Hi, we need a small three-wheel omni chassis for robotics classes and hobby labs: a bare rolling base that drives in any direction and turns on the spot. Customers add their own 9 V supply, motor drivers and controller, so we sell none of those. They'll want to screw boards and brackets of their own almost anywhere on top with M3 or M4 screws. Plan on 3,000 a year.

It has to carry 4 kg placed about the middle, on indoor floors and up a 1 in 10 ramp. I want at least 0.4 m/s free-running in its slowest direction. Beginners will drive it into walls, so rate each wheel drive for 0.93 N m stalled. The customer's controller must see which way each wheel turns and resolve 0.5 mm of travel at the rim. It should spin inside a 300 mm circle, stand no more than 75 mm high including screw heads, keep 12 mm clear of the floor and weigh under 1 kg. Worn running parts should come off with hand tools. Some schools will refit their own 37 mm gearmotors, so provide for that face too: six M3 holes on a 31 mm circle, with the shaft 7 mm below the circle's centre.

For making it, we mill, turn and 3D print in house. Our usual suppliers cover castings, extrusions, sheet metal, stampings, gear cutting, plastic and rubber moulding, metal powder parts, heat treatment, plating and painting, circuit boards, and the normal catalogue of motors, bearings, springs and fasteners.

# The design

**What the floor and the walls ask**

With 4 kg on board and about 0.85 kg of chassis, each wheel bears 4.85 × 9.81 / 3 = 16 N. On a 1 in 10 ramp the base needs 4.8 N, plus about 2.4 N for rolling at an assumed 5 %. In the weakest direction three omni wheels push 1.5 times what the busiest one gives, so that wheel needs 7.2 / 1.5 × 0.029 m = 0.14 N m. The stall of 0.93 N m therefore sizes the drive.

**1. Wheels outside the corners of a small deck**

The axles point outward at 120°, with the wheels' mid-planes 117 mm from the centre. The outermost rollers sweep a 264 mm circle. A round deck over the wheels would weigh π × 130² × 2 mm of steel = 834 g, leaving too little of the 1 kg for three drives. A triangle with cut corners, 145 mm on its long edges and 40 mm on its short ones, weighs 311 g before its holes.

**2. Wheel diameter: 58 mm**

The lowest parts, the encoder cap's rim and the bracket, hang 14 mm below the axle, so a 58 mm wheel leaves 15 mm of clearance. A 50 mm wheel would leave 11 mm and fail. The deck's top stands 4 mm above the wheels, so a wider load plate can overhang them, and the screw heads add 4 mm: 66 mm in all. A 70 mm wheel on the same rule would reach 78 mm.

**3. Two rows of rollers, so the wheel never drops**

Each row has five 13 mm rollers, and the rows are offset by 36°. A single row would leave gaps in which the corner falls 29 × (1 − cos 16.9°) = 1.3 mm, five times a turn. The price is that the contact jumps between rows, 6.5 mm either side of mid-plane.

The nylon arms end at R27.7, 1.3 mm inside the tread. Pin play, tread squash and cant should take at most 0.8 mm of that, to be tested. Each pin lies in a closed seat on the seam between core and side shell. Five M2 screws open a row to change rollers.

**4. The wheel hangs on one bush**

With the outer row on the floor, the load acts 30.9 mm from the bush's middle: 16 × 30.9 = 494 N mm. The 4 mm bush bears on 9.6 mm of length, so its edge pressure is 16 / (4 × 9.6) + 6 × 494 / (4 × 9.6²) = 8.5 MPa, of about 28 allowed. A bush only 5 mm long, ending at the same place, would have about 33. The rated torque of 0.29 N m raises this to an estimated 13 MPa, so an outboard bearing isn't needed; the bush in a stall is to be tested.

The shaft's weakest section is the 3.8 mm circlip groove: 16 × 25.9 / 5.39 mm³ = 77 MPa, reversed at every turn. A stall adds 930 / (2 × 5.39) = 86 MPa of torsion, and the groove is a notch, so its fatigue strength has still to be worked out.

**5. About 76 to 1 in a 25 mm tube**

At 0.4 m/s the wheel turns at 132 rpm, so an 11,200 rpm motor allows a ratio of at most 85. Three stages of 12:32 and two of 11:22 give 75.85, hence 148 rpm.

All five stages have 6.6 mm centres. Four clusters alternate on two fixed pins, and the output comes back onto the motor's axis. The largest wheels reach 11.6 mm from that axis, inside a sleeve of 12 mm radius. Module rises from 0.3 to 0.4 for the last two stages, where a stall puts up to 0.93 / 0.0044 = 211 N on the teeth.

Three 37 mm gearmotors would weigh some 600 g, and with deck and brackets would use up the 1 kg. A complete 25 mm gearmotor could be bought. We buy the bare size 370 motor and make the gearbox, so that face widths and bush length suit the stall and the overhung wheel.

**6. Count at the motor**

A 22-pole magnet and two Hall sensors give 44 edges a turn. On the wheel that would be 4.1 mm a count. On the motor's rear shaft it is 44 × 75.85 = 3,337 counts a wheel turn, or 0.055 mm. The sensors' signals lie a quarter period apart, which shows direction. Backlash on reversal escapes them, so the count has to move to the hub after all, on a finer sensor than this one.

**7. Deck and brackets**

Around the inner slot ends each wheel's third of the deck keeps about 27 mm of steel: 16 × 106 / (27 × 2² / 6) = 94 MPa, against 235 for S235. In 1.5 mm it would be 168 MPa, above the 140 MPa that DC01 is sure of.

The slots are 4.3 mm wide for M3 and M4. Six radial and six edge slots cover most of the deck, with further single holes between them.

The brackets are bent from 2 mm DC01. Where three holes leave 22 mm of the face, 16 × 29.5 / (22.4 × 2² / 6) = 32 MPa.

**Wiring**

Each motor ends at an eight-way socket. A stall draws 4.5 A and a contact bears 3 A, so each motor pole has two contacts. The other four serve the sensors. The sockets open into the free room under the deck, and the customer's leads rise through its 20 mm centre hole. The customer's drivers must cut a lasting stall. A beginner's may not, and 9 × 4.5 = 40 W would then overheat the motor, so the board on each motor carries a self-resetting fuse beside its socket. At 23 °C it holds 2 A and trips at 4 A, below the stall's 4.5 A; at 60 °C it should hold about 1.4 A, which still passes the rated 1.2 A. How warm it gets under the cap is to be tested, and so is whether it trips soon enough, as a stalled winding draws less once it is hot.

**How the pieces are made**

- Deck, brackets: laser-cut and powder coated. The bracket has one bend, and the holes beside it are drilled.
- Gear plates: turned 6061, with centre seat and pin holes reamed in one set-up. Sleeve: bored from steel tube.
- Clusters: 16MnCr5, metal injection moulded, because the large wheel leaves a hob no run-out. At 36,000 a year the moulds are justified.
- Output shaft: 16MnCr5, turned, hobbed, case-hardened and ground. Motor pinion: hobbed brass. Spacers: turned brass.
- Hub: turned 6061 with a milled hexagon.
- Wheel cores, shells, roller cores and Hall holders: moulded PA6. Roller treads: TPE moulded over their cores, 90,000 a year.
- Encoder cap: moulded PP. Encoder board: FR4.
- Bought: motors, bushes, dowels, circlips, magnets, sensors, sockets, fuses, screws, washers and nuts.

**Order of assembly**

1. Press the pinion on the motor, solder on the encoder board, and press on the magnet.
2. Screw on the rear plate. Stack spacers and clusters on the greased pins, add the sleeve, then the front plate with its shaft. Close with two M2 screws and push on the cap.
3. Bolt the bare brackets under the deck while a socket still reaches the nuts.
4. Raise each gearmotor behind its bracket, pass the shaft through, and fit two M3 × 8 screws. A 16 mm screw would reach the gears.
5. Slide on the hub until the shaft's tip stops it, and tighten its set screw on the flat.
6. Draw the finished wheel onto the hub's hexagon with one M3 screw.

**Check against the brief**

The count at the hub and the refit set called for below aren't yet in the model that follows; the count on reversal, the strength of the last gears and of the shaft's groove, and the fuses' test hold up its release.

| Target | Verdict |
|---|---|
| 4 kg | to be tested; the sums above hold for a centred load |
| 0.4 m/s | met: 0.45 m/s free-running |
| 1 in 10 ramp | 0.14 of 0.29 N m rated; grip to be tested |
| 0.93 N m stalled | to be tested |
| Resolve 0.5 mm, with direction | met while a wheel keeps turning one way: 0.055 mm; missed on reversal, where backlash takes about 0.7 mm; the count must move from the motor to the hub, with at least π × 58 / 0.5 ≈ 365 counts a turn, and the sensor's room and price, and how much the rollers' 20 − 19.5 = 0.5 mm of end play adds to a reversal, have to be worked out |
| 300 mm circle | met: 264 mm |
| 75 mm high | met: 66 mm |
| 12 mm clearance | met: 15 mm |
| Under 1 kg | met: about 850 g |
| M3 and M4 fixing | met: twelve slots, 4.3 mm wide, pass both |
| Hand-tool service | met with three spares: wheels and rollers come off, but the shaft's bush is pressed into its plate, the gear pins into the rear plate, and the motor's pinion and encoder are pressed and soldered on; so plate with bush, rear plate with pins, and motor with pinion, soldered board and magnet, are each sold as one spare, which a screwdriver, hex keys and circlip pliers can change |
| 37 mm gearmotor | partly met: the six holes are there, but a boss over 9 mm needs the centre hole opened, and the hub fits only a 4 mm shaft; a refit set of brackets and hubs must be offered, once the schools' boss and shaft sizes are known |

Weak spots:

- If friction took nothing, a jam could put 2.4 N m on the last gears, which is beyond their flanks' static limit by estimate. How much torque friction really leaves must be measured before release, and the last gears widened if it exceeds that limit.
- Tooth backlash alone loses about 0.7 mm at the rim on reversal, which the encoder can't see.
- The motor's screws lie inside the gearbox, so changing a motor means opening it.
- Nothing seals the drives against water.

design.py (build123d, millimetres) builds the pieces and their assembly, and ends with product, the parts list, where each made piece names the folder of its shop programs. Its other words: bodies: what moves as one, the first standing still; joins: how the copies of a body hold; joints: a tree, each at 0 in the pose drawn; couples: gears, screws, belts and cables; rolls: how it runs on the floor; cables: drawn only; order: each copy with the way it comes from, and how far; show: about six seconds of the product at work; along: threaded on before the wire is fixed; carries: the load of its use; yearly: how many are made in a year; spec: the ratings, loads, sizes and flows of such a product; drives: what moves each axis; tools: tool points with their payload. Part 1 of 2:

FILE: design.py
"""Three-wheel omni chassis: a steel deck, three spur gearmotors with Hall encoders on angle brackets, three double-row omni wheels."""

import functools
import math
from collections import namedtuple

from build123d import *


# ---------------------------------------------------------------- layout
CORNERS = {"rear": 90, "left": 210, "right": 330}  # heading of each axle
WHEEL_D = 58
AXLE_Z = WHEEL_D / 2
DECK_Z = 62  # top face
WHEEL_R = 117  # deck centre to a wheel's mid-plane
HUB_TURNS = (134, 162, 27)  # each set screw's angle from the top, about its axle

# ---------------------------------------------------------------- deck
DECK_T = 2
LONG_EDGE, SHORT_EDGE, DECK_CORNER = 145, 40, 4
TO_LONG_EDGE = (LONG_EDGE + 2 * SHORT_EDGE) / (2 * math.sqrt(3))
TO_SHORT_EDGE = (2 * LONG_EDGE + SHORT_EDGE) / (2 * math.sqrt(3))
CENTRE_HOLE = 20
DECK_HOLE = 4.3  # holes and slots for M4
SPOKE_FROM, SPOKE_TO = 15, 50
EDGE_SLOT_R, EDGE_SLOT_FROM, EDGE_SLOT_TO = 56.7, 3, 53.5
EDGE_HOLE_R = 60.7
BOLT_RS, BOLT_SPAN = (62, 86.5), 30
SPARE_RS, SPARE_SPAN, SPARE_HOLE = (67, 81.5), 16, 4
BOARD_HOLES = [(-21.5, 60), (22.5, 60), (22.5, 45), (-21.5, 32), (-34.7, 13), (34.7, 13), (-40.5, 3), (40.5, 3)]
BOLTS = [(BOLT_RS[0], -BOLT_SPAN / 2), (BOLT_RS[1], BOLT_SPAN / 2)]  # the diagonal that takes the screws
BOLT_HANDS = (-1, 1, 1)  # the rear corner uses the other diagonal

# ---------------------------------------------------------------- bracket
BRACKET_T, BRACKET_W, BRACKET_H, BRACKET_BEND = 2, 40, 45, 1.5
BRACKET_FOOT, BRACKET_CORNER = 42, 3
BRACKET_R = 95  # deck centre to the outer face
BRACKET_Z = DECK_Z - DECK_T
SHAFT_DROP = BRACKET_Z - AXLE_Z
BOSS_HOLE, M3_HOLE, FOOT_HOLE = 9, 3.4, 4.5  # room for the circlip's lugs, for the cut and the coat, and to aim the axle
MOUNT_SPAN = 17  # face of a 25 mm gearmotor: two M3 beside a 7 mm boss
SPARE_PCD, SPARE_RISE = 31, 7  # face of a 37 mm gearmotor: six M3 round a point 7 above the shaft

# ---------------------------------------------------------------- gearbox; heights count from the motor's face
BOX_D, BOX_L, PLATE_RIM = 25, 22.5, 4.2
BOX_R = BRACKET_R - BRACKET_T - BOX_L  # deck centre to the motor's face
SLEEVE_WALL, SPIGOT_PLAY = 0.5, 0.05
SLEEVE_L = BOX_L - 2 * PLATE_RIM  # the two gearbox screws clamp it between the rims, and it spaces the plates
SLEEVE_BORE = BOX_D - 2 * SLEEVE_WALL
SPIGOT_D = SLEEVE_BORE - SPIGOT_PLAY
REAR_T, FRONT_T = 4.9, 5.4
PLATE_CHAMFER, SEAM = 0.2, 0.1
FRONT_Z = BOX_L - FRONT_T
TIE_R, TIE_ANGLE, TIE_MOUTH, M2_HOLE = 9.5, 40, 2.6, 2.2  # the gearbox screws
M2_HEAD_HOLE, M2_HEAD_DEPTH = 4.2, 1.8
MOTOR_TURN = 10  # keeps the motor's screws clear of the pins
MOTOR_SCREW_HOLE, MOTOR_CONE_D, MOTOR_HEAD_HOLE, MOTOR_HEAD_DEPTH, MOTOR_HEAD_SINK = 3.2, 5, 5.7, 1.25, 0.6  # seat of an ISO 7046 M3 head; the tip goes 1.7 into the motor
MOTOR_SEAT = 6.4
BUSH_D, BUSH_L, BUSH_OVER, BUSH_EDGE = 7, 10, 0.02, 0.2  # sold r7 for a 7 H7 seat; its bore is 4 H7 once it is pressed in
FLANGE_D, FLANGE_T, FLANGE_HOLE = 9, 1, 9.2
PIN_D, PIN_L = 2, 22  # ISO 8734 hardened dowels, m6
PIN_SLIP, PIN_MOUTH, PIN_CONE = 0.02, 2.35, 60
LEAD_IN, ROOT_RADIUS = 0.3, 0.3  # entry chamfers; inside corners of the mouldings

Gear = namedtuple("Gear", "module teeth shift addendum")  # the pinions' tips are cut back to a land of 0.47 module, which keeps a tough core under the case
FINE_PINION, FINE_WHEEL = Gear(0.3, 12, 0.3, 0.9), Gear(0.3, 32, -0.3, 1)
COARSE_PINION, COARSE_WHEEL = Gear(0.4, 11, 0.3, 0.9), Gear(0.4, 22, -0.3, 1)
PRESSURE_ANGLE, BACKLASH = 20, 0.03
STAGES = [(FINE_PINION, FINE_WHEEL)] * 3 + [(COARSE_PINION, COARSE_WHEEL)] * 2
RATIOS = [wheel.teeth / pinion.teeth for pinion, wheel in STAGES]
RATIO = math.prod(RATIOS)  # 75.9
CLUSTERS = len(STAGES) - 1  # wheel and pinion in one piece, two on each pin
CENTRES = FINE_PINION.module * (FINE_PINION.teeth + FINE_WHEEL.teeth) / 2  # the same in all five stages
PIN_ANGLES = (-30, -90)  # the last pinion stands above the shaft, where its push tilts the shaft against the wheel's traction
PINS = [(CENTRES * math.cos(math.radians(a)), CENTRES * math.sin(math.radians(a))) for a in PIN_ANGLES]
FINE_W, COARSE_W, OUTPUT_W = 1.4, 2.3, 3.7
WHEEL_WS = [FINE_W, FINE_W, FINE_W, COARSE_W]
WHEEL_GAP, END_PLAY = 0.35, 0.05  # from wheel to wheel: more than a pin's whole float of three end plays
NOSE_D, NOSE_L = 2.9, 0.15  # a cluster's thrust face, which lies inside the reach of the next wheel's teeth
CLUSTER_BORE, GEAR_MOUTH, OVERRUN = 2.07, 0.15, 0.1  # the bore is reamed before hardening, with room to close in the quench
CLUSTER_ZS = [REAR_T + END_PLAY + sum(WHEEL_WS[:k]) + k * WHEEL_GAP for k in range(CLUSTERS)]
CLUSTER_ENDS = [CLUSTER_ZS[2] - END_PLAY, CLUSTER_ZS[3] - END_PLAY, CLUSTER_ZS[3] + NOSE_L + COARSE_W + OVERRUN, FRONT_Z - END_PLAY]
SPACER_D, SPACER_BORE = 2.8, 2.1
SHORT_SPACER_L, LONG_SPACER_L = CLUSTER_ZS[1] - END_PLAY - REAR_T, FRONT_Z - CLUSTER_ENDS[2] - END_PLAY
MOTOR_PINION_L = 4

# output shaft: 4 mm with a flat, 12.5 from the gearbox's face
SHAFT_D, SHAFT_PLAY, SHAFT_OUT, FLAT_AT, FLAT_L = 4, 0.03, 12.5, 1.5, 6
SHAFT_TAPER, THRUST_D, SHAFT_FLOAT = 0.8, 6, 0.2  # the float outlasts the bush's length tolerance
THRUST_Z = OUTPUT_W + NOSE_L  # on the shaft
OUTPUT_Z = FRONT_Z - END_PLAY - THRUST_Z
SHAFT_L = BOX_L + SHAFT_OUT - OUTPUT_Z
CLIP_GROOVE, GROOVE_W, CLIP_T, CLIP_BACK, CLIP_LUG = 3.8, 0.5, 0.4, 0.9, 2.2  # DIN 471, 4 x 0.4
CLIP_Z = THRUST_Z + BUSH_L + SHAFT_FLOAT  # on the shaft
GROOVE_Z = CLIP_Z + CLIP_T - GROOVE_W

# ---------------------------------------------------------------- motor (size 370) and encoder
MOTOR_D, MOTOR_L, CAN_WALL = 24.4, 30.8, 0.8
MOTOR_BOSS_D, MOTOR_BOSS_L, MOTOR_SCREW_SPAN, MOTOR_THREAD_L = 6.35, 1.7, 17, 1.8  # face of a 370 motor, two M3 in drawn collars
ROTOR_SHAFT, ROTOR_PLAY, ROTOR_FRONT, ROTOR_BACK = 2, 0.03, 6.5, 13
ROTOR_GRIP = 0.02
END_CAP_T, TAB_SPAN, TAB_W, TAB_T = 2, 18.4, 2, 0.4
STACK_D, STACK_L, STACK_Z = 16.6, 14, -20
VENT_W, VENT_L, VENT_Z, VENT_ANGLE = 1.6, 3.2, -2, -38
BOARD_D, BOARD_T, BOARD_BORE, BOARD_GAP = 24.4, 1.6, 6.5, 2.3
TAB_HOLE = 2.3
SOCKET_ANGLE = -60  # from the top
SOCKET_W, SOCKET_DEEP, SOCKET_H, SOCKET_PITCH, SOCKET_COLUMNS = 9.9, 9.5, 5, 2, 4  # JST PHD, two rows, side entry
SOCKET_PINS_X, SOCKET_BACK, SOCKET_HOLE = 4.6, 0.5, 0.75
FUSE_L, FUSE_W, FUSE_T, FUSE_NOTCH = 4.6, 3.3, 1.2, 0.5  # size 1812
FUSE_X, FUSE_Y = 4.7, 7.1  # between the socket's last contacts and a motor tab
HALL_R, HALL_ANGLES, HALL_PITCH, HALL_HOLE = 8.3, (135, 225), 1.27, 0.75  # 2.75 periods apart on 11 pole pairs, so in quadrature
HALL_T, HALL_W, HALL_H, HALL_BEVEL = 1.5, 4, 3.2, 0.6  # TO-92 flat
HOLDER_W, HOLDER_BACK, HOLDER_PLAY, HOLDER_DRAFT, LEG_WAY_W, LEG_WAY_BACK = 6, 2.3, 0.05, 0.5, 3.3, 0.4
PEG_X, PEG_SPAN, PEG_HOLE, PEG_PLAY, PEG_L = 1.55, 3.2, 1, 0.1, 1.4
MAGNET_D, MAGNET_T, MAGNET_RISE, MAGNET_HUB_D, MAGNET_HUB_L = 14, 3.4, 5.6, 5, 5
CAP_D, CAP_L, CAP_WALL, CAP_DRAFT = 27, 16, 1.5, 1
CAP_RIM_D, CAP_RIM_L, CAP_EDGE = 28, 2.4, 1
CAP_LAP, CAP_BARB, CAP_RAMP, CAP_LEDGE, CAP_PLAY = 0.3, 0.3, 65, 0.4, 0.1  # pulls off with about 50 N
WINDOW_PLAY = 0.25

# ---------------------------------------------------------------- omni wheel; z along the axle, 0 between the rows
ROLLERS = 5  # in a row
STAGGER = 180 / ROLLERS
ROLLER_D, ROLLER_L, ROLLER_EDGE = 13, 19, 0.5
ROLLER_SEAM = 0.08  # the mould's line round each tread
ROLLER_R = (WHEEL_D - ROLLER_D) / 2
ROW_Z = 6.5
ARM_R, ARM_HALF = 27.7, 5  # the arms stay off the floor when payload cants the wheel and flattens the tread
POCKET_W, POCKET_FLOOR, POCKET_CORNER, POCKET_DRAFT = 20, 15.4, 3, 1.5
WEB_R = 16.5
RING_D, RING_H, RING_BORE = 14, 1, 10.5
PILOT_D, PILOT_H, CORE_FLOOR = 10.3, 1.5, 2.5
WHEEL_WALL, RIB_W, CELL_CORNER, CORE_HUB_D, CELL_FLOOR_Z, DRAFT = 2, 1.2, 0.8, 13, 1, 1
CELL_FILLET, NECK_FROM, NECK_TO, NECK_W, NECK_DEPTH = 0.5, 14, 20.4, 1.4, 2.8
GUSSET_R, GUSSET_W = 13, 1
SCREW_R, SCREW_SEAT = 23.5, 2.7
NUT_SEAT, NUT_POCKET, CRUSH_RIB = 2.8, 4.1, 0.2  # three ribs keep each nut in until its screw comes
AXLE_D, AXLE_L, AXLE_PLAY = 2, 24, 0.1
AXLE_END_PLAY = 0.3  # at each end, so that the seat takes the longest pin that ISO 8734 allows
BUSHING_D, BUSHING_L, BUSHING_BORE, BUSHING_RIB_D, BUSHING_RIB_W = 6, 19.5, 2.2, 8, 1.6
WHEEL_TURN = -13.5  # an outer arm's angle from the set screw

# ---------------------------------------------------------------- hub
HUB_R = 98.3  # deck centre to the hub's inner end
COLLAR_D, COLLAR_L, SET_SCREW_Z = 13, 6.1, 3.9
JOURNAL_L, HEX_AF = 4.4, 7
HEX_PRESS, HEX_SEAT_L, HEX_PLAY = 0.06, 7, 0.2  # the wheel's screw draws it onto the hexagon, which grips at the socket's deep end
HUB_L = WHEEL_R + ROW_Z + PILOT_H - CORE_FLOOR - HUB_R
HEX_BLANK, HEX_CHAMFER = 7.8, 0.8
HUB_BORE_L = BOX_R + BOX_L + SHAFT_OUT - HUB_R  # the shaft's tip stops on the bore's flat floor, 0.9 before the hub would meet the mounting screws
HUB_PILOT_DRILL, REAMER_GAP = 3.8, 0.5
HUB_THREAD_L, HUB_DRILL_L = 10, 11.5

# ---------------------------------------------------------------- standard parts
CAP_HEADS = {3: (5.5, 2.5), 4: (7, 3)}  # ISO 4762: head, key
PAN_HEADS = {2: (4, 1.6), 3: (5.6, 2.4)}  # ISO 7045: head, height
SUNK_HEAD_D, SUNK_HEAD_H, SUNK_L = 5.5, 1.65, 6  # ISO 7046 M3
NUTS = {2: (4, 1.6), 4: (7, 3.2)}  # ISO 4032: flats, height
LOCK_RING_D, LOCK_NUT_H = 6.6, 5  # ISO 10511 M4
M3_PITCH = 0.5
WASHER_BORE, WASHER_D, WASHER_T = 3.2, 7, 0.5  # ISO 7089 M3
SET_SCREW_L = 5

UP = (Align.CENTER, Align.CENTER, Align.MIN)
DOWN = (Align.CENTER, Align.CENTER, Align.MAX)


def polar(r, angle):
    return (r * math.cos(math.radians(angle)), r * math.sin(math.radians(angle)))


def lean(height, angle):
    return height * math.tan(math.radians(angle))


def nearest(vertices, points):
    return [vertices.sort_by_distance((*point, 0))[0] for point in points]


def section(*points, blends=(), radius=ROOT_RADIUS):
    """Half the section of a round piece, as (radius, z), to revolve about Z."""
    with BuildSketch(Plane.XZ) as half:
        with BuildLine():
            Polyline(*points, close=True)
        make_face()
        if blends:
            fillet(nearest(half.vertices(), blends), radius)
    return half.sketch


def tube_section(d, bore, length, edge=0.0, mouth=0.0, z=0.0):
    """A ring's half section, with chamfers of edge outside and mouth inside."""
    r, b, top = d / 2, bore / 2, z + length
    points = [(b + mouth, z), (r - edge, z), (r, z + edge), (r, top - edge), (r - edge, top), (b + mouth, top), (b, top - mouth), (b, z + mouth)]
    return section(*dict.fromkeys(points))


# ================================================================ frame
def deck_sketch():
    with BuildSketch() as plate:
        RegularPolygon(TO_LONG_EDGE, 3, major_radius=False, rotation=90)
        RegularPolygon(TO_SHORT_EDGE, 3, major_radius=False, rotation=270, mode=Mode.INTERSECT)
        fillet(plate.vertices(), DECK_CORNER)
        Circle(CENTRE_HOLE / 2, mode=Mode.SUBTRACT)
        with PolarLocations((SPOKE_FROM + SPOKE_TO) / 2, 6, 30):
            SlotOverall(SPOKE_TO - SPOKE_FROM, DECK_HOLE, mode=Mode.SUBTRACT)
        with PolarLocations(EDGE_SLOT_R, 3, 30), GridLocations(0, EDGE_SLOT_FROM + EDGE_SLOT_TO, 1, 2):
            SlotOverall(EDGE_SLOT_TO - EDGE_SLOT_FROM, DECK_HOLE, rotation=90, mode=Mode.SUBTRACT)
        with PolarLocations(EDGE_HOLE_R, 3, 30):
            Circle(DECK_HOLE / 2, mode=Mode.SUBTRACT)
        for (near, far), span, d in ((BOLT_RS, BOLT_SPAN, DECK_HOLE), (SPARE_RS, SPARE_SPAN, SPARE_HOLE)):
            with PolarLocations((near + far) / 2, 3, 90), GridLocations(far - near, span, 2, 2):
                Circle(d / 2, mode=Mode.SUBTRACT)
        with Locations(*BOARD_HOLES):
            Circle(SPARE_HOLE / 2, mode=Mode.SUBTRACT)
    return plate.sketch


def make_deck():
    plate = deck_sketch()
    with BuildPart() as deck:
        extrude(plate, DECK_T)
    return deck.part


def face_holes():
    """The bracket's motor face: (across, down from the deck, diameter)."""
    holes = [(0, SHAFT_DROP, BOSS_HOLE), *((side * MOUNT_SPAN / 2, SHAFT_DROP, M3_HOLE) for side in (-1, 1))]
    return holes + [(y, SHAFT_DROP - SPARE_RISE + z, M3_HOLE) for y, z in (polar(SPARE_PCD / 2, a) for a in range(0, 360, 60))]


def foot_holes():
    return [(r - BRACKET_R, side * BOLT_SPAN / 2) for r in BOLT_RS for side in (-1, 1)]


def make_bracket():
    """The origin lies on the outer corner of the bend; the foot runs toward -x and the face hangs down."""
    t, outer = BRACKET_T, BRACKET_T + BRACKET_BEND
    with BuildPart() as bracket:
        with BuildSketch(Plane.XZ) as angle:
            Polygon((0, 0), (-BRACKET_FOOT, 0), (-BRACKET_FOOT, -t), (-t, -t), (-t, -BRACKET_H), (0, -BRACKET_H), align=None)
            fillet(angle.vertices().sort_by_distance((0, 0, 0))[0], outer)
            fillet(angle.vertices().sort_by_distance((-t, -t, 0))[0], BRACKET_BEND)
        extrude(amount=BRACKET_W / 2, both=True)
        fillet(bracket.edges().filter_by(Axis.Z).group_by(Axis.X)[0], BRACKET_CORNER)
        with BuildSketch(Plane.YZ):
            with Locations((0, BRACKET_W / 2 - BRACKET_H)):
                Rectangle(BRACKET_W, BRACKET_W / 2, align=(Align.CENTER, Align.MAX))
                Circle(BRACKET_W / 2, mode=Mode.SUBTRACT)
            for y, down, d in face_holes():
                with Locations((y, -down)):
                    Circle(d / 2)
        extrude(amount=-t, mode=Mode.SUBTRACT)
        with Locations(*foot_holes()):
            Hole(FOOT_HOLE / 2, t)
    return bracket.part


# ================================================================ gearbox
def tip_d(gear):
    return gear.module * (gear.teeth + 2 * gear.addendum + 2 * gear.shift)


def root_d(gear):
    return gear.module * (gear.teeth - 2.5 + 2 * gear.shift)


def base_r(gear):
    return gear.module * gear.teeth / 2 * math.cos(math.radians(PRESSURE_ANGLE))


def half_tooth(gear, r):
    """Half the angle that a tooth takes at radius r; below the base circle its flanks are radial."""
    m, z, x, _ = gear
    alpha = math.radians(PRESSURE_ANGLE)
    involute = lambda a: math.tan(a) - a
    thick = m * (math.pi / 2 + 2 * x * math.tan(alpha)) - BACKLASH
    return math.degrees(thick / (m * z) + involute(alpha) - involute(math.acos(min(base_r(gear) / r, 1))))


def gear_sketch(gear):
    """Involute teeth with fully rounded roots, the first on +x."""
    z, tip, root, half = gear.teeth, tip_d(gear) / 2, root_d(gear) / 2, functools.partial(half_tooth, gear)
    gap = math.radians(180 / z - half(root))
    foot = root * math.cos(gap) / (1 - math.sin(gap))
    start = max(base_r(gear), foot)
    radii = [start + (tip - start) * (k / 5) ** 1.5 for k in range(6)]
    edges = []
    for a in (360 * k / z for k in range(z)):
        for side in (-1, 1):
            edges.append(Edge.make_spline([Vector(polar(r, a + side * half(r))) for r in radii]))
        edges.append(Edge.make_three_point_arc(*(polar(tip, a + s * half(tip)) for s in (-1, 0, 1))))
        edges.append(Edge.make_three_point_arc(polar(start, a + half(start)), polar(root, a + 180 / z), polar(start, a + 360 / z - half(start))))
    return Face(Wire(edges))


def make_motor_pinion():
    teeth = gear_sketch(FINE_PINION)
    with BuildPart() as pinion:
        extrude(teeth, MOTOR_PINION_L, dir=(0, 0, 1))
        with Locations((0, 0, MOTOR_PINION_L)):
            CounterSinkHole(ROTOR_SHAFT / 2, ROTOR_SHAFT / 2 + GEAR_MOUTH, MOTOR_PINION_L, 90)
    return pinion.part


def cluster_length(k):
    return CLUSTER_ENDS[k] - CLUSTER_ZS[k]


def cluster_body(k):
    """Cluster k without its bore: nose, wheel, and the next stage's pinion, whose tips are chamfered to slide into mesh."""
    wheel, pinion, length = STAGES[k][1], STAGES[k + 1][0], cluster_length(k)
    end, tip = length - NOSE_L * (k == CLUSTERS - 1), tip_d(pinion) / 2  # the last one bears on the front plate with a second nose
    wheel_teeth, pinion_teeth = Pos(Z=NOSE_L) * gear_sketch(wheel), Pos(Z=NOSE_L) * gear_sketch(pinion)
    lead = section((tip - GEAR_MOUTH, end), (tip + GEAR_MOUTH, end), (tip + GEAR_MOUTH, end - 2 * GEAR_MOUTH))
    with BuildPart() as cluster:
        extrude(pinion_teeth, end - NOSE_L, dir=(0, 0, 1))
        revolve(lead, Axis.Z, mode=Mode.SUBTRACT)
        extrude(wheel_teeth, WHEEL_WS[k], dir=(0, 0, 1))
        Cylinder(NOSE_D / 2, length, align=UP)
    return cluster.part


def bored_cluster(k):
    body, length, r = cluster_body(k), cluster_length(k), CLUSTER_BORE / 2
    with BuildPart() as cluster:
        add(body)
        with Locations(Pos(Z=length), Rot(X=180)):
            CounterSinkHole(r, r + GEAR_MOUTH, length, 90)
    return cluster.part


def make_fast_cluster():
    """The first and the second."""
    return bored_cluster(0)


def make_third_cluster():
    return bored_cluster(2)


def make_last_cluster():
    return bored_cluster(3)


def make_output_shaft():
    r, groove, thrust = (SHAFT_D - SHAFT_PLAY) / 2, CLIP_GROOVE / 2, THRUST_D / 2
    teeth = gear_sketch(COARSE_WHEEL)
    half = section(
        (0, OUTPUT_W), (thrust + LEAD_IN, OUTPUT_W), (thrust, THRUST_Z), (r, THRUST_Z), (r, GROOVE_Z), (groove, GROOVE_Z), (groove, GROOVE_Z + GROOVE_W), (r, GROOVE_Z + GROOVE_W),
        (r, SHAFT_L - SHAFT_TAPER), (r - LEAD_IN, SHAFT_L), (0, SHAFT_L),
    )
    with BuildPart() as shaft:
        extrude(teeth, OUTPUT_W, dir=(0, 0, 1))
        revolve(half, Axis.Z)
        with Locations((FLAT_AT, 0, SHAFT_L)):
            Box(SHAFT_D, SHAFT_D, FLAT_L, align=(Align.MIN, Align.CENTER, Align.MAX), mode=Mode.SUBTRACT)
    return shaft.part


def plate_section(thick, *bore):
    """A gear plate, z = 0 at its outer face: the rim that shows, the spigot for the sleeve, and back through the points bore."""
    r, s, c = BOX_D / 2, SPIGOT_D / 2, PLATE_CHAMFER
    return section((r - c, 0), (r, c), (r, PLATE_RIM - SEAM), (r - SEAM, PLATE_RIM), (s, PLATE_RIM), (s, thick - LEAD_IN), (s - LEAD_IN, thick), *bore)


def opposite(r, angle):
    return [polar(r, angle), polar(r, angle + 180)]


def turned_over(points):
    """Places in the gearbox, as they lie on the front plate, which faces the other way."""
    return [(x, -y) for x, y in points]


TIES, MOUNTS, MOTOR_SCREWS = opposite(TIE_R, TIE_ANGLE), opposite(MOUNT_SPAN / 2, 0), opposite(MOTOR_SCREW_SPAN / 2, MOTOR_TURN)


def make_rear_plate():
    seat = MOTOR_SEAT / 2
    half = plate_section(REAR_T, (seat, REAR_T), (seat, LEAD_IN), (seat + LEAD_IN, 0))
    with BuildPart() as plate:
        revolve(half, Axis.Z)
        with Locations((0, 0, REAR_T)):
            with Locations(*MOTOR_SCREWS):
                Hole(MOTOR_HEAD_HOLE / 2, MOTOR_HEAD_DEPTH)
                with Locations((0, 0, -MOTOR_HEAD_DEPTH)):
                    CounterSinkHole(MOTOR_SCREW_HOLE / 2, MOTOR_CONE_D / 2, REAR_T, 90)
            with Locations(*TIES):
                CounterSinkHole(2 / 2, TIE_MOUTH / 2, REAR_T, 90)  # M2
            with Locations(*PINS):
                CounterSinkHole(PIN_D / 2, PIN_MOUTH / 2, REAR_T, PIN_CONE)
    return plate.part


def make_front_plate():
    """The bush is pressed in from inside, up to its flange; the spigot centres the plate and the two pins clock it."""
    seat, recess, floor = BUSH_D / 2, FLANGE_HOLE / 2, FRONT_T - FLANGE_T
    half = plate_section(FRONT_T, (recess, FRONT_T), (recess, floor), (seat + LEAD_IN, floor), (seat, floor - LEAD_IN), (seat, 0))
    with BuildPart() as plate:
        revolve(half, Axis.Z)
        with Locations((0, 0, FRONT_T)), Locations(*turned_over(PINS)):
            CounterSinkHole((PIN_D + PIN_SLIP) / 2, PIN_MOUTH / 2, FRONT_T, PIN_CONE)
        with Locations(*MOUNTS):
            Hole(3 / 2)  # M3
        with Locations(Rot(X=180)), Locations(*TIES):
            CounterBoreHole(M2_HOLE / 2, M2_HEAD_HOLE / 2, M2_HEAD_DEPTH)
    return plate.part


def ring(d, bore, length, edge=0.0, mouth=0.0):
    half = tube_section(d, bore, length, edge, mouth)
    with BuildPart() as piece:
        revolve(half, Axis.Z)
    return piece.part


def make_sleeve():
    return ring(BOX_D, SLEEVE_BORE, SLEEVE_L)


def make_short_spacer():
    return ring(SPACER_D, SPACER_BORE, SHORT_SPACER_L)


def make_long_spacer():
    return ring(SPACER_D, SPACER_BORE, LONG_SPACER_L)


def make_bush():
    half = tube_section(BUSH_D + BUSH_OVER, SHAFT_D, BUSH_L, edge=BUSH_EDGE, mouth=BUSH_EDGE)
    flange = tube_section(FLANGE_D, SHAFT_D + 1, FLANGE_T)
    with BuildPart() as bush:
        revolve(half, Axis.Z)
        revolve(flange, Axis.Z)
    return bush.part


# ================================================================ motor, bought whole; z = 0 at its face
def make_motor_can():
    r, inside = MOTOR_D / 2, MOTOR_D / 2 - CAN_WALL
    with BuildPart() as can:
        Cylinder(r, MOTOR_L, align=DOWN)
        fillet(can.edges().sort_by(Axis.Z)[-1], 0.8)
        with Locations((0, 0, -CAN_WALL)):
            Cylinder(inside, MOTOR_L, align=DOWN, mode=Mode.SUBTRACT)
            Cylinder(MOTOR_BOSS_D / 2, CAN_WALL + MOTOR_BOSS_L, align=UP)  # holds the front bush
        with GridLocations(MOTOR_SCREW_SPAN, 0, 2, 1):
            Cylinder(1.9, MOTOR_THREAD_L, align=DOWN)
            Hole(3 / 2, MOTOR_THREAD_L)  # M3
        Hole((ROTOR_SHAFT + ROTOR_PLAY) / 2)
        with BuildSketch(Plane.YZ.rotated((0, 0, VENT_ANGLE))):
            with Locations((0, VENT_Z)):
                SlotOverall(VENT_L, VENT_W)
        extrude(amount=r, both=True, mode=Mode.SUBTRACT)
    return can.part


def make_motor_magnet():
    half = tube_section(MOTOR_D - 2 * CAN_WALL, STACK_D + 0.8, STACK_L + 4, z=STACK_Z - 2)
    with BuildPart() as magnet:
        revolve(half, Axis.Z, 130)
    return magnet.part


def make_motor_end_cap():
    """With the rear bush, and the seats that carry the encoder board; z = 0 at the motor's back, +z toward the board."""
    with BuildPart() as cap:
        Cylinder(MOTOR_D / 2 - CAN_WALL, END_CAP_T, align=DOWN)
        Cylinder(MOTOR_BOSS_D / 2, BOARD_GAP + BOARD_T, align=UP)
        with GridLocations(0, TAB_SPAN, 1, 2):
            Box(TAB_W + 2, 2, BOARD_GAP, align=UP)
            Box(TAB_W, TAB_T, 2 * (BOARD_GAP + END_CAP_T), mode=Mode.SUBTRACT)
        Hole((ROTOR_SHAFT + ROTOR_PLAY) / 2)
    return cap.part


def make_motor_brush():
    """Solder tab, spring arm and carbon, in the end cap's frame."""
    with BuildPart() as brush:
        with Locations((0, TAB_SPAN / 2, -END_CAP_T - 3)):
            Box(TAB_W, TAB_T, END_CAP_T + BOARD_GAP + BOARD_T + 4, align=UP)
            Box(TAB_W, TAB_SPAN / 2 - 2.5, TAB_T, align=(Align.CENTER, Align.MAX, Align.MIN))
        with Locations((0, 2.5, -END_CAP_T - 3)):
            Box(TAB_W, 3, 2.4, align=(Align.CENTER, Align.MIN, Align.MIN))
    return brush.part


def make_motor_rotor():
    """Shaft, three wound poles, commutator and thrust collars."""
    with BuildPart() as rotor:
        with Locations((0, 0, ROTOR_FRONT)):
            Cylinder(ROTOR_SHAFT / 2, ROTOR_FRONT + MOTOR_L + ROTOR_BACK, align=DOWN)
            Cylinder((ROTOR_SHAFT + ROTOR_GRIP) / 2, MOTOR_PINION_L, align=DOWN)
        with BuildSketch(Plane.XY.offset(STACK_Z)):
            Circle(STACK_D / 2)
            Circle(STACK_D / 2 - 1.2, mode=Mode.SUBTRACT)
            with PolarLocations(STACK_D / 2, 3, 60):
                Rectangle(4, 1.8, mode=Mode.SUBTRACT)
            with PolarLocations(0, 3):
                Rectangle(STACK_D / 2 - 0.6, 2.6, align=(Align.MIN, Align.CENTER))
        extrude(amount=STACK_L)
        with BuildSketch(Plane.XY.offset(STACK_Z - 2.2)):
            with PolarLocations(4.3, 3):
                RectangleRounded(4, 6.4, 1)
            Circle(2.6)
        extrude(amount=STACK_L + 4.4)
        with Locations((0, 0, END_CAP_T + END_PLAY - MOTOR_L)):
            Cylinder(2.5, MOTOR_L - END_CAP_T + STACK_Z, align=UP)
            Cylinder(1.8, MOTOR_L - END_CAP_T - CAN_WALL - 2 * END_PLAY, align=UP)
    return rotor.part


# ================================================================ encoder; z = 0 under the board, the socket opens toward +x
HALL_PLACES = [Rot(Z=a) * Pos(HALL_R, 0) for a in HALL_ANGLES]
PEGS = [(PEG_X, side * PEG_SPAN / 2) for side in (-1, 1)]


def socket_pins():
    return [(SOCKET_PINS_X + row * SOCKET_PITCH, SOCKET_PITCH * (k - (SOCKET_COLUMNS - 1) / 2)) for k in range(SOCKET_COLUMNS) for row in (0, 1)]


def make_encoder_board():
    with BuildPart() as board:
        with BuildSketch():
            Circle(BOARD_D / 2)
            Circle(BOARD_BORE / 2, mode=Mode.SUBTRACT)
            with GridLocations(0, TAB_SPAN, 1, 2):
                Circle(TAB_HOLE / 2, mode=Mode.SUBTRACT)
            with Locations(*socket_pins()):
                Circle(SOCKET_HOLE / 2, mode=Mode.SUBTRACT)
            with Locations(*HALL_PLACES):
                with GridLocations(0, HALL_PITCH, 1, 3):
                    Circle(HALL_HOLE / 2, mode=Mode.SUBTRACT)
                with Locations(*PEGS):
                    Circle(PEG_HOLE / 2, mode=Mode.SUBTRACT)
        extrude(amount=BOARD_T)
    return board.part


def make_encoder_socket():
    mouth = SOCKET_PINS_X - SOCKET_BACK + SOCKET_DEEP
    inward = (Align.MAX, Align.CENTER, Align.MIN)
    with BuildPart() as socket:
        with Locations((mouth, 0, BOARD_T)):
            Box(SOCKET_DEEP, SOCKET_W, SOCKET_H, align=inward)
            with Locations((0, 0, 0.5)):
                Box(5, SOCKET_W - 1, SOCKET_H - 1, align=inward, mode=Mode.SUBTRACT)
                Box(3.5, SOCKET_W - 5, SOCKET_H, align=inward, mode=Mode.SUBTRACT)  # keyway
        with Locations(*socket_pins()), Locations((0, 0, BOARD_T)):
            Box(0.5, 0.5, 3.4, align=DOWN)
        with Locations(Plane.YZ.offset(mouth - 5) * Pos(0, BOARD_T + SOCKET_H / 2)), GridLocations(SOCKET_PITCH, SOCKET_PITCH, SOCKET_COLUMNS, 2):
            Box(0.5, 0.5, 3.4, align=UP)
    return socket.part


def make_fuse():
    """Surface-mounted, z = 0 on the board, with a notched terminal at each end."""
    with BuildPart() as fuse:
        Box(FUSE_L, FUSE_W, FUSE_T, align=UP)
        with GridLocations(FUSE_L, 0, 2, 1):
            Cylinder(FUSE_NOTCH, 3 * FUSE_T, mode=Mode.SUBTRACT)
    return fuse.part


def hall_outline(play=0.0):
    with BuildSketch() as case:
        Rectangle(HALL_T + 2 * play, HALL_W + 2 * play)
        chamfer(case.vertices().group_by(Axis.X)[0], HALL_BEVEL)
    return case.sketch


def make_hall_sensor():
    """TO-92 flat, upright on its legs, its face toward -x."""
    case = Pos(Z=BOARD_T + MAGNET_RISE) * hall_outline()
    with BuildPart() as sensor:
        extrude(case, HALL_H)
        with Locations((0, 0, -1)), GridLocations(0, HALL_PITCH, 1, 3):
            Box(0.4, 0.45, BOARD_T + MAGNET_RISE + 1, align=UP)
    return sensor.part


def make_hall_holder():
    """Two pegs locate it on the board, z = 0 at its foot. The sensor drops into the pocket, whose lips hold its bevels, and its soldered legs keep both down."""
    front, pocket = -HALL_T / 2, Pos(Z=MAGNET_RISE) * hall_outline(HOLDER_PLAY)
    with BuildPart() as holder:
        with BuildSketch() as foot:
            with Locations((front, 0)):
                RectangleRounded(HOLDER_BACK - front, HOLDER_W, ROOT_RADIUS, align=(Align.MIN, Align.CENTER))
        extrude(amount=MAGNET_RISE + HALL_H, taper=HOLDER_DRAFT)
        with BuildSketch():
            with Locations((LEG_WAY_BACK, 0)):
                RectangleRounded(2 * HALL_T, LEG_WAY_W, ROOT_RADIUS, align=(Align.MAX, Align.CENTER))
        extrude(amount=MAGNET_RISE, taper=-HOLDER_DRAFT, mode=Mode.SUBTRACT)
        extrude(pocket, HALL_H, taper=-HOLDER_DRAFT, mode=Mode.SUBTRACT)
        with Locations(*PEGS):
            Cylinder((PEG_HOLE - PEG_PLAY) / 2, PEG_L, align=DOWN)
        chamfer(holder.edges().group_by(Axis.Z)[0], GEAR_MOUTH)
    return holder.part


def make_encoder_magnet():
    return ring(MAGNET_D, MAGNET_HUB_D, MAGNET_T, edge=0.3)


def make_magnet_hub():
    """Comes in the magnet; it takes the stretch of the press fit, which the ferrite wouldn't bear."""
    return ring(MAGNET_HUB_D, ROTOR_SHAFT - ROTOR_GRIP, MAGNET_HUB_L, mouth=LEAD_IN)


CAP_MOUTH = -BOARD_GAP - CAP_LAP
CAP_TOP = CAP_MOUTH + CAP_L
WINDOW_W, WINDOW_TOP = SOCKET_W + 2 * WINDOW_PLAY, BOARD_T + SOCKET_H + WINDOW_PLAY


def cap_outside():
    rim, r, step = CAP_RIM_D / 2, CAP_D / 2, CAP_MOUTH + CAP_RIM_L
    half = section((0, CAP_MOUTH), (rim, CAP_MOUTH), (rim - lean(CAP_RIM_L, CAP_DRAFT), step), (r, step), (r - lean(CAP_TOP - step, CAP_DRAFT), CAP_TOP), (0, CAP_TOP), blends=[(r, step)])
    with BuildPart() as outside:
        revolve(half, Axis.Z)
        fillet(outside.edges().sort_by(Axis.Z)[-1], CAP_EDGE)
    return outside.part


def cap_room():
    """The room in the cap: a bead snaps under the board's edge, and a ledge stops on top of it. The bead's back slopes, so that it strips off the core and pulls off the board."""
    r, barb, ledge = BOARD_D / 2 + CAP_PLAY, BOARD_D / 2 - CAP_BARB, BOARD_D / 2 - CAP_LEDGE
    stop, roof, crest = BOARD_T + CAP_PLAY, CAP_TOP - CAP_WALL, -lean(r - barb, CAP_RAMP)
    groove = [(r, 0), (r, stop)]
    half = section((0, CAP_MOUTH), (r + 0.3, CAP_MOUTH), (r, CAP_MOUTH + 0.6), (barb, crest - 0.3), (barb, crest), *groove, (ledge, stop), (ledge - lean(roof - stop, CAP_DRAFT), roof), (0, roof), blends=groove, radius=0.1)
    with BuildPart() as room:
        revolve(half, Axis.Z)
        fillet(room.edges().sort_by(Axis.Z)[-1], 0.5)
    return room.part


def cap_window():
    with BuildPart() as window:
        with BuildSketch(Plane.YZ.offset(CAP_RIM_D / 2)):
            with Locations((0, CAP_MOUTH)):
                Trapezoid(WINDOW_W + 2 * lean(WINDOW_TOP - CAP_MOUTH, CAP_DRAFT), WINDOW_TOP - CAP_MOUTH, 90 - CAP_DRAFT, align=(Align.CENTER, Align.MIN))
        extrude(amount=-5)
    return window.part


def make_encoder_cap():
    outside, room, window = cap_outside(), cap_room(), cap_window()
    with BuildPart() as cap:
        add(outside)
        add([room, window], mode=Mode.SUBTRACT)
    return cap.part


# ================================================================ omni wheel
def roller_places(z=0.0):
    """The rollers of the row whose first arm lies on +x, each with its own z along its pin."""
    return [Rot(Z=STAGGER * (2 * k + 1)) * Pos(ROLLER_R, 0, z) * Rot(X=90) for k in range(ROLLERS)]


def screw_places(z=0.0):
    return [Rot(Z=STAGGER * 2 * k) * Pos(SCREW_R, 0, z) for k in range(ROLLERS)]


OTHER_ROW = Rot(Z=STAGGER) * Rot(X=180)


@functools.cache
def pockets(low, high):
    """A row's five roller pockets from z = low to high; they widen away from the wheel's middle."""
    grow = lean(high - ROW_Z, POCKET_DRAFT)
    with BuildPart() as tool:
        with BuildSketch(Plane.XY.offset(high)) as outline:
            with PolarLocations(POCKET_FLOOR - grow, ROLLERS, STAGGER):
                RectangleRounded(WHEEL_D / 2 - 6, POCKET_W + 2 * grow, POCKET_CORNER + grow, align=(Align.MIN, Align.CENTER))
        extrude(amount=low - high, taper=POCKET_DRAFT)
    return tool.part


@functools.cache
def cells(hub_d, depth):
    """Five hollows between hub, ribs and pocket floors, each with a slot up its arm's neck, from the seam toward -z."""
    with BuildPart() as tool:
        with BuildSketch(Plane.XY.offset(ROW_Z)) as outline:
            RegularPolygon(POCKET_FLOOR - WHEEL_WALL, ROLLERS, major_radius=False)
            Circle(hub_d / 2, mode=Mode.SUBTRACT)
            with PolarLocations(0, ROLLERS, STAGGER):
                Rectangle(POCKET_FLOOR, RIB_W, align=(Align.MIN, Align.CENTER), mode=Mode.SUBTRACT)
            fillet(outline.vertices(), CELL_CORNER)
        extrude(amount=-depth, taper=DRAFT)
        fillet(tool.edges().group_by(Axis.Z)[0], CELL_FILLET)
        with BuildSketch(Plane.XY.offset(ROW_Z)):
            with PolarLocations((NECK_FROM + NECK_TO) / 2, ROLLERS):
                SlotOverall(NECK_TO - NECK_FROM, NECK_W)
        slots = extrude(amount=-NECK_DEPTH, taper=DRAFT, mode=Mode.PRIVATE)
        add([slot.fillet(CELL_FILLET, slot.edges().group_by(Axis.Z)[0]) for slot in slots.solids()])
    return tool.part


def pin_seat():
    with BuildPart() as tool:
        Cylinder((AXLE_D + AXLE_PLAY) / 2, AXLE_L + 2 * AXLE_END_PLAY)
    return tool.part


def star_section(inner, side, blends):
    """Half a row's section: the round rim on one side of the seam, closed through the points inner."""
    face = ROW_Z + side * ARM_HALF
    with BuildSketch(Plane.XZ) as half:
        with BuildLine():
            Polyline((ARM_R, ROW_Z), *inner, (ARM_R - ARM_HALF, face))
            RadiusArc((ARM_R - ARM_HALF, face), (ARM_R, ROW_Z), side * ARM_HALF)
        make_face()
        fillet(nearest(half.vertices(), blends), ROOT_RADIUS)
    return half.sketch


def make_wheel_shell():
    """Closes a row from outside; the same piece on both sides."""
    face, bore, boss = ROW_Z + ARM_HALF, RING_BORE / 2, RING_D / 2
    half = star_section([(bore + LEAD_IN, ROW_Z), (bore, ROW_Z + LEAD_IN), (bore + lean(ARM_HALF, 0.5), face + RING_H - LEAD_IN), (bore + LEAD_IN, face + RING_H), (boss - LEAD_IN, face + RING_H), (boss, face)], 1, [(boss, face)])
    hollows = cells(RING_BORE + 2 * WHEEL_WALL, ARM_HALF - WHEEL_WALL).mirror(Plane.XY.offset(ROW_Z))
    windows, seat = pockets(ROW_Z - 1, face + 1), pin_seat()
    with BuildPart() as shell:
        revolve(half, Axis.Z)
        with BuildSketch(*(Plane.XZ.rotated((0, 0, 2 * STAGGER * k)) for k in range(ROLLERS))):
            Polygon((boss - 1, face), (GUSSET_R, face), (boss - 1, face + RING_H - 0.1), align=None)
        extrude(amount=GUSSET_W / 2, both=True)
        add([windows, hollows], mode=Mode.SUBTRACT)
        with Locations(*roller_places(ROW_Z)):
            add(seat, mode=Mode.SUBTRACT)
        with Locations(*screw_places(face)):
            CounterBoreHole(M2_HOLE / 2, M2_HEAD_HOLE / 2, ARM_HALF - SCREW_SEAT)
    return shell.part


def core_half():
    """One row's half of the core, with the pilot for its shell and the pockets for the nuts."""
    pilot, top, back = PILOT_D / 2, ROW_Z + PILOT_H, ROW_Z - ARM_HALF
    half = star_section([(pilot, ROW_Z), (pilot, top - LEAD_IN), (pilot - LEAD_IN, top), (0, top), (0, 0), (WEB_R, 0), (WEB_R + 1, back)], -1, [(pilot, ROW_Z), (WEB_R + 1, back)])
    tools, seat = [pockets(-1, ROW_Z + 1), cells(CORE_HUB_D, ROW_Z - CELL_FLOOR_Z)], pin_seat()
    with BuildPart() as row:
        revolve(half, Axis.Z)
        add(tools, mode=Mode.SUBTRACT)
        with Locations(*roller_places(ROW_Z)):
            add(seat, mode=Mode.SUBTRACT)
        with Locations(*screw_places(ROW_Z)):
            Hole(M2_HOLE / 2)
        with BuildSketch(Plane.XY.offset(ROW_Z - NUT_SEAT)):
            with PolarLocations(SCREW_R, ROLLERS):
                RegularPolygon(NUT_POCKET / 2, 6, major_radius=False, rotation=30)
        extrude(amount=NUT_SEAT - ARM_HALF, mode=Mode.SUBTRACT)
        with Locations(*screw_places(ROW_Z - NUT_SEAT)), PolarLocations(NUT_POCKET / 2, 3, 60):
            Cone(CRUSH_RIB / 4, CRUSH_RIB, NUTS[2][1], align=DOWN)
    return row.part


def hex_socket():
    """Takes the hub's hexagon from the inner side: a mouth, a drafted way with play, a lead-in, and the seat, which grips and has no draft."""
    mouth, floor = -ROW_Z - PILOT_H, ROW_Z + PILOT_H - CORE_FLOOR
    seat, loose, tight = floor - HEX_SEAT_L, HEX_AF + HEX_PLAY, HEX_AF - HEX_PRESS
    wide = loose + 2 * lean(seat - mouth, 0.5)
    with BuildPart() as tool:
        for z, flats in ((mouth, wide + 2 * LEAD_IN), (mouth + LEAD_IN, wide), (seat - 2 * LEAD_IN, loose), (seat, tight), (floor, tight)):
            with BuildSketch(Plane.XY.offset(z)) as hexagon:
                RegularPolygon(flats / 2, 6, major_radius=False, rotation=30 - WHEEL_TURN)
                fillet(hexagon.vertices(), 2 * ROOT_RADIUS)
        loft(ruled=True)
        fillet(tool.edges().group_by(Axis.Z)[-1], ROOT_RADIUS)
    return tool.part


def make_wheel_core():
    row, socket = core_half(), hex_socket()
    with BuildPart() as core:
        add([row, OTHER_ROW * row])
        add(socket, mode=Mode.SUBTRACT)
        Hole(M3_HOLE / 2)
    return core.part


def bushing_section(bore):
    r, rib, end, w = BUSHING_D / 2, BUSHING_RIB_D / 2, BUSHING_L / 2, BUSHING_RIB_W / 2
    half = [(rib, w), (r, w), (r - lean(end - w, DRAFT), end), (bore / 2 + lean(end, 0.5) * bool(bore), end)]
    return section(*half, (bore / 2, 0), *((x, -z) for x, z in half[::-1]))


def make_roller_core():
    """Runs on the pin; its ends are the thrust faces, and its rib keys the tread."""
    half = bushing_section(BUSHING_BORE)
    with BuildPart() as core:
        revolve(half, Axis.Z)
    return core.part


def barrel():
    """A roller's outside: it follows the wheel's circle."""
    end = math.sqrt((WHEEL_D / 2) ** 2 - (ROLLER_L / 2) ** 2) - ROLLER_R
    with BuildPart() as solid:
        with BuildSketch(Plane.XZ) as half:
            with BuildLine():
                Polyline((end, -ROLLER_L / 2), (0, -ROLLER_L / 2), (0, ROLLER_L / 2), (end, ROLLER_L / 2))
                ThreePointArc((end, ROLLER_L / 2), (ROLLER_D / 2, 0), (end, -ROLLER_L / 2))
            make_face()
            fillet(half.vertices().group_by(Axis.X)[-1], ROLLER_EDGE)
            with Locations((ROLLER_D / 2 + ROLLER_SEAM, 0)):
                Circle(2 * ROLLER_SEAM, mode=Mode.SUBTRACT)
        revolve(axis=Axis.Z)
    return solid.part


def make_roller_tread():
    outside, core = barrel(), bushing_section(0)
    with BuildPart() as tread:
        add(outside)
        revolve(core, Axis.Z, mode=Mode.SUBTRACT)
    return tread.part


def make_hub():
    """z = 0 at the gearbox's end; the set screw points along +x."""
    collar, journal, c, step = COLLAR_D / 2, PILOT_D / 2, LEAD_IN, COLLAR_L + JOURNAL_L
    blank, bore, pilot, core = HEX_BLANK / 2, SHAFT_D / 2, HUB_PILOT_DRILL / 2, (3 - M3_PITCH) / 2
    reamed = HUB_BORE_L - REAMER_GAP
    half = section(
        (bore + c, 0), (collar - c, 0), (collar, c), (collar, COLLAR_L - c), (collar - c, COLLAR_L), (journal, COLLAR_L), (journal, step - c), (journal - c, step),
        (blank, step), (blank, HUB_L - HEX_CHAMFER), (blank - HEX_CHAMFER, HUB_L), (3 / 2, HUB_L), (3 / 2, HUB_L - HUB_THREAD_L), (core, HUB_L - HUB_THREAD_L),
        (core, HUB_L - HUB_DRILL_L), (0, HUB_L - HUB_DRILL_L - 0.6 * core), (0, HUB_BORE_L), (pilot, HUB_BORE_L), (pilot, reamed), (bore, reamed), (bore, c),
    )
    with BuildPart() as hub:
        revolve(half, Axis.Z)
        with BuildSketch(Plane.XY.offset(step)):
            Circle(journal)
            RegularPolygon(HEX_AF / 2, 6, major_radius=False, rotation=30, mode=Mode.SUBTRACT)
        extrude(amount=HUB_L - step, mode=Mode.SUBTRACT)
        with Locations(Plane.YZ.offset(collar) * Pos(0, SET_SCREW_Z)):
            Hole(3 / 2, collar)  # M3
    return hub.part


# ================================================================ standard parts
def make_cap_screw(d, length):
    head, key = CAP_HEADS[d]
    half = section((0, d), (head / 2 - 0.1 * d, d), (head / 2, 0.9 * d), (head / 2, 0), (d / 2, 0), (d / 2, 0.12 * d - length), (0.38 * d, -length), (0, -length))
    with BuildPart() as screw:
        revolve(half, Axis.Z)
        with BuildSketch(Plane.XY.offset(d)):
            RegularPolygon(key / 2, 6, major_radius=False)
        extrude(amount=-0.55 * d, mode=Mode.SUBTRACT)
    return screw.part


def make_pan_screw(d, length):
    head, high = PAN_HEADS[d]
    half = section((0, high), (0.29 * head, high), (0.44 * head, 0.75 * high), (head / 2, 0.45 * high), (head / 2, 0), (d / 2, 0), (d / 2, 0.12 * d - length), (0.38 * d, -length), (0, -length))
    with BuildPart() as screw:
        revolve(half, Axis.Z)
        with BuildSketch(Plane.XY.offset(high)):
            Rectangle(d, 0.22 * d)
            Rectangle(0.22 * d, d)
        extrude(amount=-0.6 * high, mode=Mode.SUBTRACT)
    return screw.part


def make_sunk_screw():
    r, rim = SUNK_HEAD_D / 2, SUNK_HEAD_H - (SUNK_HEAD_D - 3) / 2
    half = section((0, 0), (r, 0), (r, -rim), (1.5, -SUNK_HEAD_H), (1.5, 0.4 - SUNK_L), (1.1, -SUNK_L), (0, -SUNK_L))
    with BuildPart() as screw:
        revolve(half, Axis.Z)
        with BuildSketch():
            Rectangle(2.8, 0.7)
            Rectangle(0.7, 2.8)
        extrude(amount=-1.4, mode=Mode.SUBTRACT)
    return screw.part


def make_set_screw():
    half = section((0, 0), (1.5, 0), (1.5, 0.4 - SET_SCREW_L), (1.1, -SET_SCREW_L), (0, -SET_SCREW_L))
    with BuildPart() as screw:
        revolve(half, Axis.Z)
        with BuildSketch():
            RegularPolygon(1.5 / 2, 6, major_radius=False)
        extrude(amount=-1.5, mode=Mode.SUBTRACT)
    return screw.part


def make_nut(d):
    flats, high = NUTS[d]
    land, corner = 0.48 * flats, 0.58 * flats
    drop = lean(corner - land, 30)
    half = section((d / 2, 0), (land, 0), (corner, drop), (corner, high - drop), (land, high), (d / 2, high))
    with BuildPart() as nut:
        revolve(half, Axis.Z)
        with BuildSketch():
            RegularPolygon(flats / 2, 6, major_radius=False)
        extrude(amount=high, mode=Mode.INTERSECT)
    return nut.part


def make_lock_nut():
    body, high, r = make_nut(4), NUTS[4][1], LOCK_RING_D / 2
    collar = section((2, high), (r, high), (r, LOCK_NUT_H - 0.5), (r - 0.5, LOCK_NUT_H), (2, LOCK_NUT_H))
    with BuildPart() as nut:
        add(body)
        revolve(collar, Axis.Z)
    return nut.part


def make_washer():
    return ring(WASHER_D, WASHER_BORE, WASHER_T)


def make_dowel(d, length):
    return ring(d, 0, length, edge=0.1 * d)


def make_clip():
    r = CLIP_GROOVE / 2
    with BuildPart() as clip:
        with BuildSketch():
            with Locations((-0.2, 0)):
                Circle(r + CLIP_BACK - 0.2)
            with Locations((r + CLIP_LUG, 0)):
                RectangleRounded(CLIP_LUG + 0.8, 4, 0.8, align=(Align.MAX, Align.CENTER))
            with Locations((r + CLIP_LUG / 2, 0)), GridLocations(0, 2.3, 1, 2):
                Circle(0.5, mode=Mode.SUBTRACT)  # for the pliers
            Circle(r, mode=Mode.SUBTRACT)
            Rectangle(r + CLIP_LUG, 0.6, align=(Align.MIN, Align.CENTER), mode=Mode.SUBTRACT)
        extrude(amount=CLIP_T)
    return clip.part


# ================================================================ places, one for each corner
FLIP = Rot(X=180)
BOX_TURN = 90  # the gearbox's mounting holes lie level
corners = [Rot(Z=heading) for heading in CORNERS.values()]
axles = [corner * Plane((0, 0, AXLE_Z), x_dir=(0, 0, 1), z_dir=(1, 0, 0)).location for corner in corners]  # z outward, x up
boxes = [axle * Pos(Z=BOX_R) * Rot(Z=BOX_TURN) for axle in axles]
cans = [box * Rot(Z=MOTOR_TURN) for box in boxes]
backs = [axle * Pos(Z=BOX_R - MOTOR_L) * Rot(Z=SOCKET_ANGLE) * FLIP for axle in axles]
boards = [back * Pos(Z=BOARD_GAP) for back in backs]
spindles = [axle * Rot(Z=turn) for axle, turn in zip(axles, HUB_TURNS)]
wheels = [spindle * Pos(Z=WHEEL_R) * Rot(Z=WHEEL_TURN) for spindle in spindles]
rows = [wheel * side for wheel in wheels for side in (Pos(), OTHER_ROW)]
rollers = [row * place for row in rows for place in roller_places(ROW_Z)]

bolts = [corner * Pos(r, hand * t) for corner, hand in zip(corners, BOLT_HANDS) for r, t in BOLTS]


def on_pin(k, z):
    """A place on the pin of cluster k."""
    return Pos(*PINS[k % 2], z)


def train(box, hub_turn):
    """The places of the motor's pinion and of the four clusters, each turned into mesh with the gear that it drives."""
    centres, turn, places = [(0, 0), *(PINS[k % 2] for k in range(CLUSTERS)), (0, 0)], hub_turn - BOX_TURN, []
    for stage in reversed(range(CLUSTERS + 1)):
        pinion, wheel = STAGES[stage]
        (x0, y0), (x1, y1) = centres[stage : stage + 2]
        toward = math.degrees(math.atan2(y1 - y0, x1 - x0))
        turn = (toward + (180 - wheel.teeth * (turn - toward - 180)) / pinion.teeth) % 360
        places.insert(0, box * Pos(x0, y0, [ROTOR_FRONT, *CLUSTER_ZS][stage]) * Rot(Z=turn))
    return places


trains = [train(box, turn) for box, turn in zip(boxes, HUB_TURNS)]


def stages(first, last):
    return [place for places in trains for place in places[first : last + 1]]


def level(points, z):
    return [Pos(x, y, z) for x, y in points]


def copies(piece, frames, places=(Pos(),)):
    return [frame * place * piece for frame in frames for place in places]


if __name__ == "__main__":
    assembly = Compound(children=[
        Pos(Z=BRACKET_Z) * make_deck(),  # Deck-1
        *copies(make_bracket(), corners, [Pos(BRACKET_R, 0, BRACKET_Z)]),  # Bracket
        *copies(make_cap_screw(4, 12), bolts, [Pos(Z=DECK_Z)]),  # Deck screw
        *copies(make_lock_nut(), bolts, [Pos(Z=BRACKET_Z - BRACKET_T) * FLIP]),  # Deck nut
        *copies(make_pan_screw(3, 8), boxes, level(MOUNTS, BOX_L + BRACKET_T)),  # Mounting screw
        *copies(make_rear_plate(), boxes),  # Rear plate
        *copies(make_front_plate(), boxes, [Pos(Z=BOX_L) * FLIP]),  # Front plate
        *copies(make_sleeve(), boxes, [Pos(Z=PLATE_RIM)]),  # Sleeve
        *copies(make_pan_screw(2, 20), boxes, level(TIES, BOX_L - M2_HEAD_DEPTH)),  # Gearbox screw
        *copies(make_dowel(PIN_D, PIN_L), boxes, [on_pin(k, 0) for k in (0, 1)]),  # Gear pin
        *copies(make_short_spacer(), boxes, [on_pin(1, REAR_T)]),  # Short spacer
        *copies(make_long_spacer(), boxes, [on_pin(0, FRONT_Z - LONG_SPACER_L)]),  # Long spacer
        *copies(make_motor_pinion(), stages(0, 0), [FLIP]),  # Motor pinion
        *copies(make_fast_cluster(), stages(1, 2)),  # Fast cluster
        *copies(make_third_cluster(), stages(3, 3)),  # Third cluster
        *copies(make_last_cluster(), stages(4, 4)),  # Last cluster
        *copies(make_bush(), boxes, [Pos(Z=FRONT_Z)]),  # Bush
        *copies(make_output_shaft(), spindles, [Pos(Z=BOX_R + OUTPUT_Z)]),  # Output shaft
        *copies(make_clip(), spindles, [Pos(Z=BOX_R + OUTPUT_Z + CLIP_Z)]),  # Clip
        *copies(make_motor_can(), cans),  # Motor can
        *copies(make_motor_magnet(), cans, [Rot(Z=25), Rot(Z=205)]),  # Motor magnet
        *copies(make_motor_end_cap(), backs),  # Motor end cap
        *copies(make_motor_brush(), backs, [Pos(), Rot(Z=180)]),  # Motor brush
        *copies(make_motor_rotor(), boxes),  # Motor rotor
        *copies(make_sunk_screw(), boxes, level(MOTOR_SCREWS, REAR_T - MOTOR_HEAD_SINK)),  # Motor screw
        *copies(make_encoder_board(), boards),  # Encoder board
        *copies(make_encoder_socket(), boards),  # Encoder socket
        *copies(make_fuse(), boards, [Pos(FUSE_X, FUSE_Y, BOARD_T)]),  # Fuse
        *copies(make_hall_holder(), boards, [place * Pos(Z=BOARD_T) for place in HALL_PLACES]),  # Hall holder
        *copies(make_hall_sensor(), boards, HALL_PLACES),  # Hall sensor
        *copies(make_encoder_magnet(), boards, [Pos(Z=BOARD_T + MAGNET_RISE)]),  # Encoder magnet
        *copies(make_magnet_hub(), backs, [Pos(Z=ROTOR_BACK - MAGNET_HUB_L)]),  # Magnet hub
        *copies(make_encoder_cap(), boards),  # Encoder cap
        *copies(make_hub(), spindles, [Pos(Z=HUB_R)]),  # Hub
        *copies(make_set_screw(), spindles, [Pos(FLAT_AT + SET_SCREW_L, 0, HUB_R + SET_SCREW_Z) * Rot(Y=90)]),  # Set screw
        *copies(make_wheel_core(), wheels),  # Wheel core
        *copies(make_wheel_shell(), rows),  # Wheel shell
        *copies(make_roller_core(), rollers),  # Roller core
        *copies(make_roller_tread(), rollers),  # Roller tread
        *copies(make_dowel(AXLE_D, AXLE_L), rollers, [Pos(Z=-AXLE_L / 2)]),  # Roller pin
        *copies(make_pan_screw(2, 8), rows, screw_places(ROW_Z + SCREW_SEAT)),  # Shell screw
        *copies(make_nut(2), rows, [p * Rot(Z=30) * FLIP for p in screw_places(ROW_Z - NUT_SEAT)]),  # Shell nut
        *copies(make_washer(), wheels, [Pos(Z=ROW_Z + PILOT_H)]),  # Wheel washer
        *copies(make_cap_screw(3, 12), wheels, [Pos(Z=ROW_Z + PILOT_H + WASHER_T)]),  # Wheel screw
    ])


# ================================================================ product
MOTOR_RPM = 11200
MOTOR = f"brushed DC motor, size 370, 9 V {MOTOR_RPM} rpm, 1.2 A rated, 4.5 A stalled, knurled front shaft and rear shaft"
MAGNET = "encoder ring magnet 14 x 3.4, 22 poles, on an acetal hub for a 2 mm shaft"
BLACK, GREY = "#141414 gloss paint", "#7d7f80 plastic"


def names(piece, corner, each=1):
    """The copies of a piece at one corner."""
    return [f"{piece}-{corner * each + k + 1}" for k in range(each)]


def point(place, *local):
    return [round(v, 4) for v in (place * Pos(*local)).position]


def way(place, *local):
    return [round(v, 6) for v in (place * Pos(*local)).position - place.position]


def hinge(name, on, place):
    return {"name": name, "type": "hinge", "on": on, "moves": name, "at": point(place, 0, 0, 0), "axis": way(place, 0, 0, 1)}


def put(these, place, direction, travel):
    return {"put": these, "from": way(place, *direction), "travel": travel}


def travel(mm):
    """The chassis runs along x on all three drives; what a wheel moves along its own axle, its rollers take up."""
    along_axle = {side: mm * math.cos(math.radians(heading)) for side, heading in CORNERS.items() if side != "rear"}
    sense = [-1] * ROLLERS + [1] * ROLLERS  # the inner row lies the other way round
    return {"roll": mm, **{f"{side} roller {k + 1}": round(s * math.degrees(slip / (ROLLER_D / 2))) for side, slip in along_axle.items() for k, s in enumerate(sense)}}


OUT, IN = (0, 0, 1), (0, 0, -1)
bodies, joins, joints, couples, drives, order = {"frame": ["Deck-1"]}, [], [], [], [], []
frame_steps = [{"put": ["Deck-1"]}]
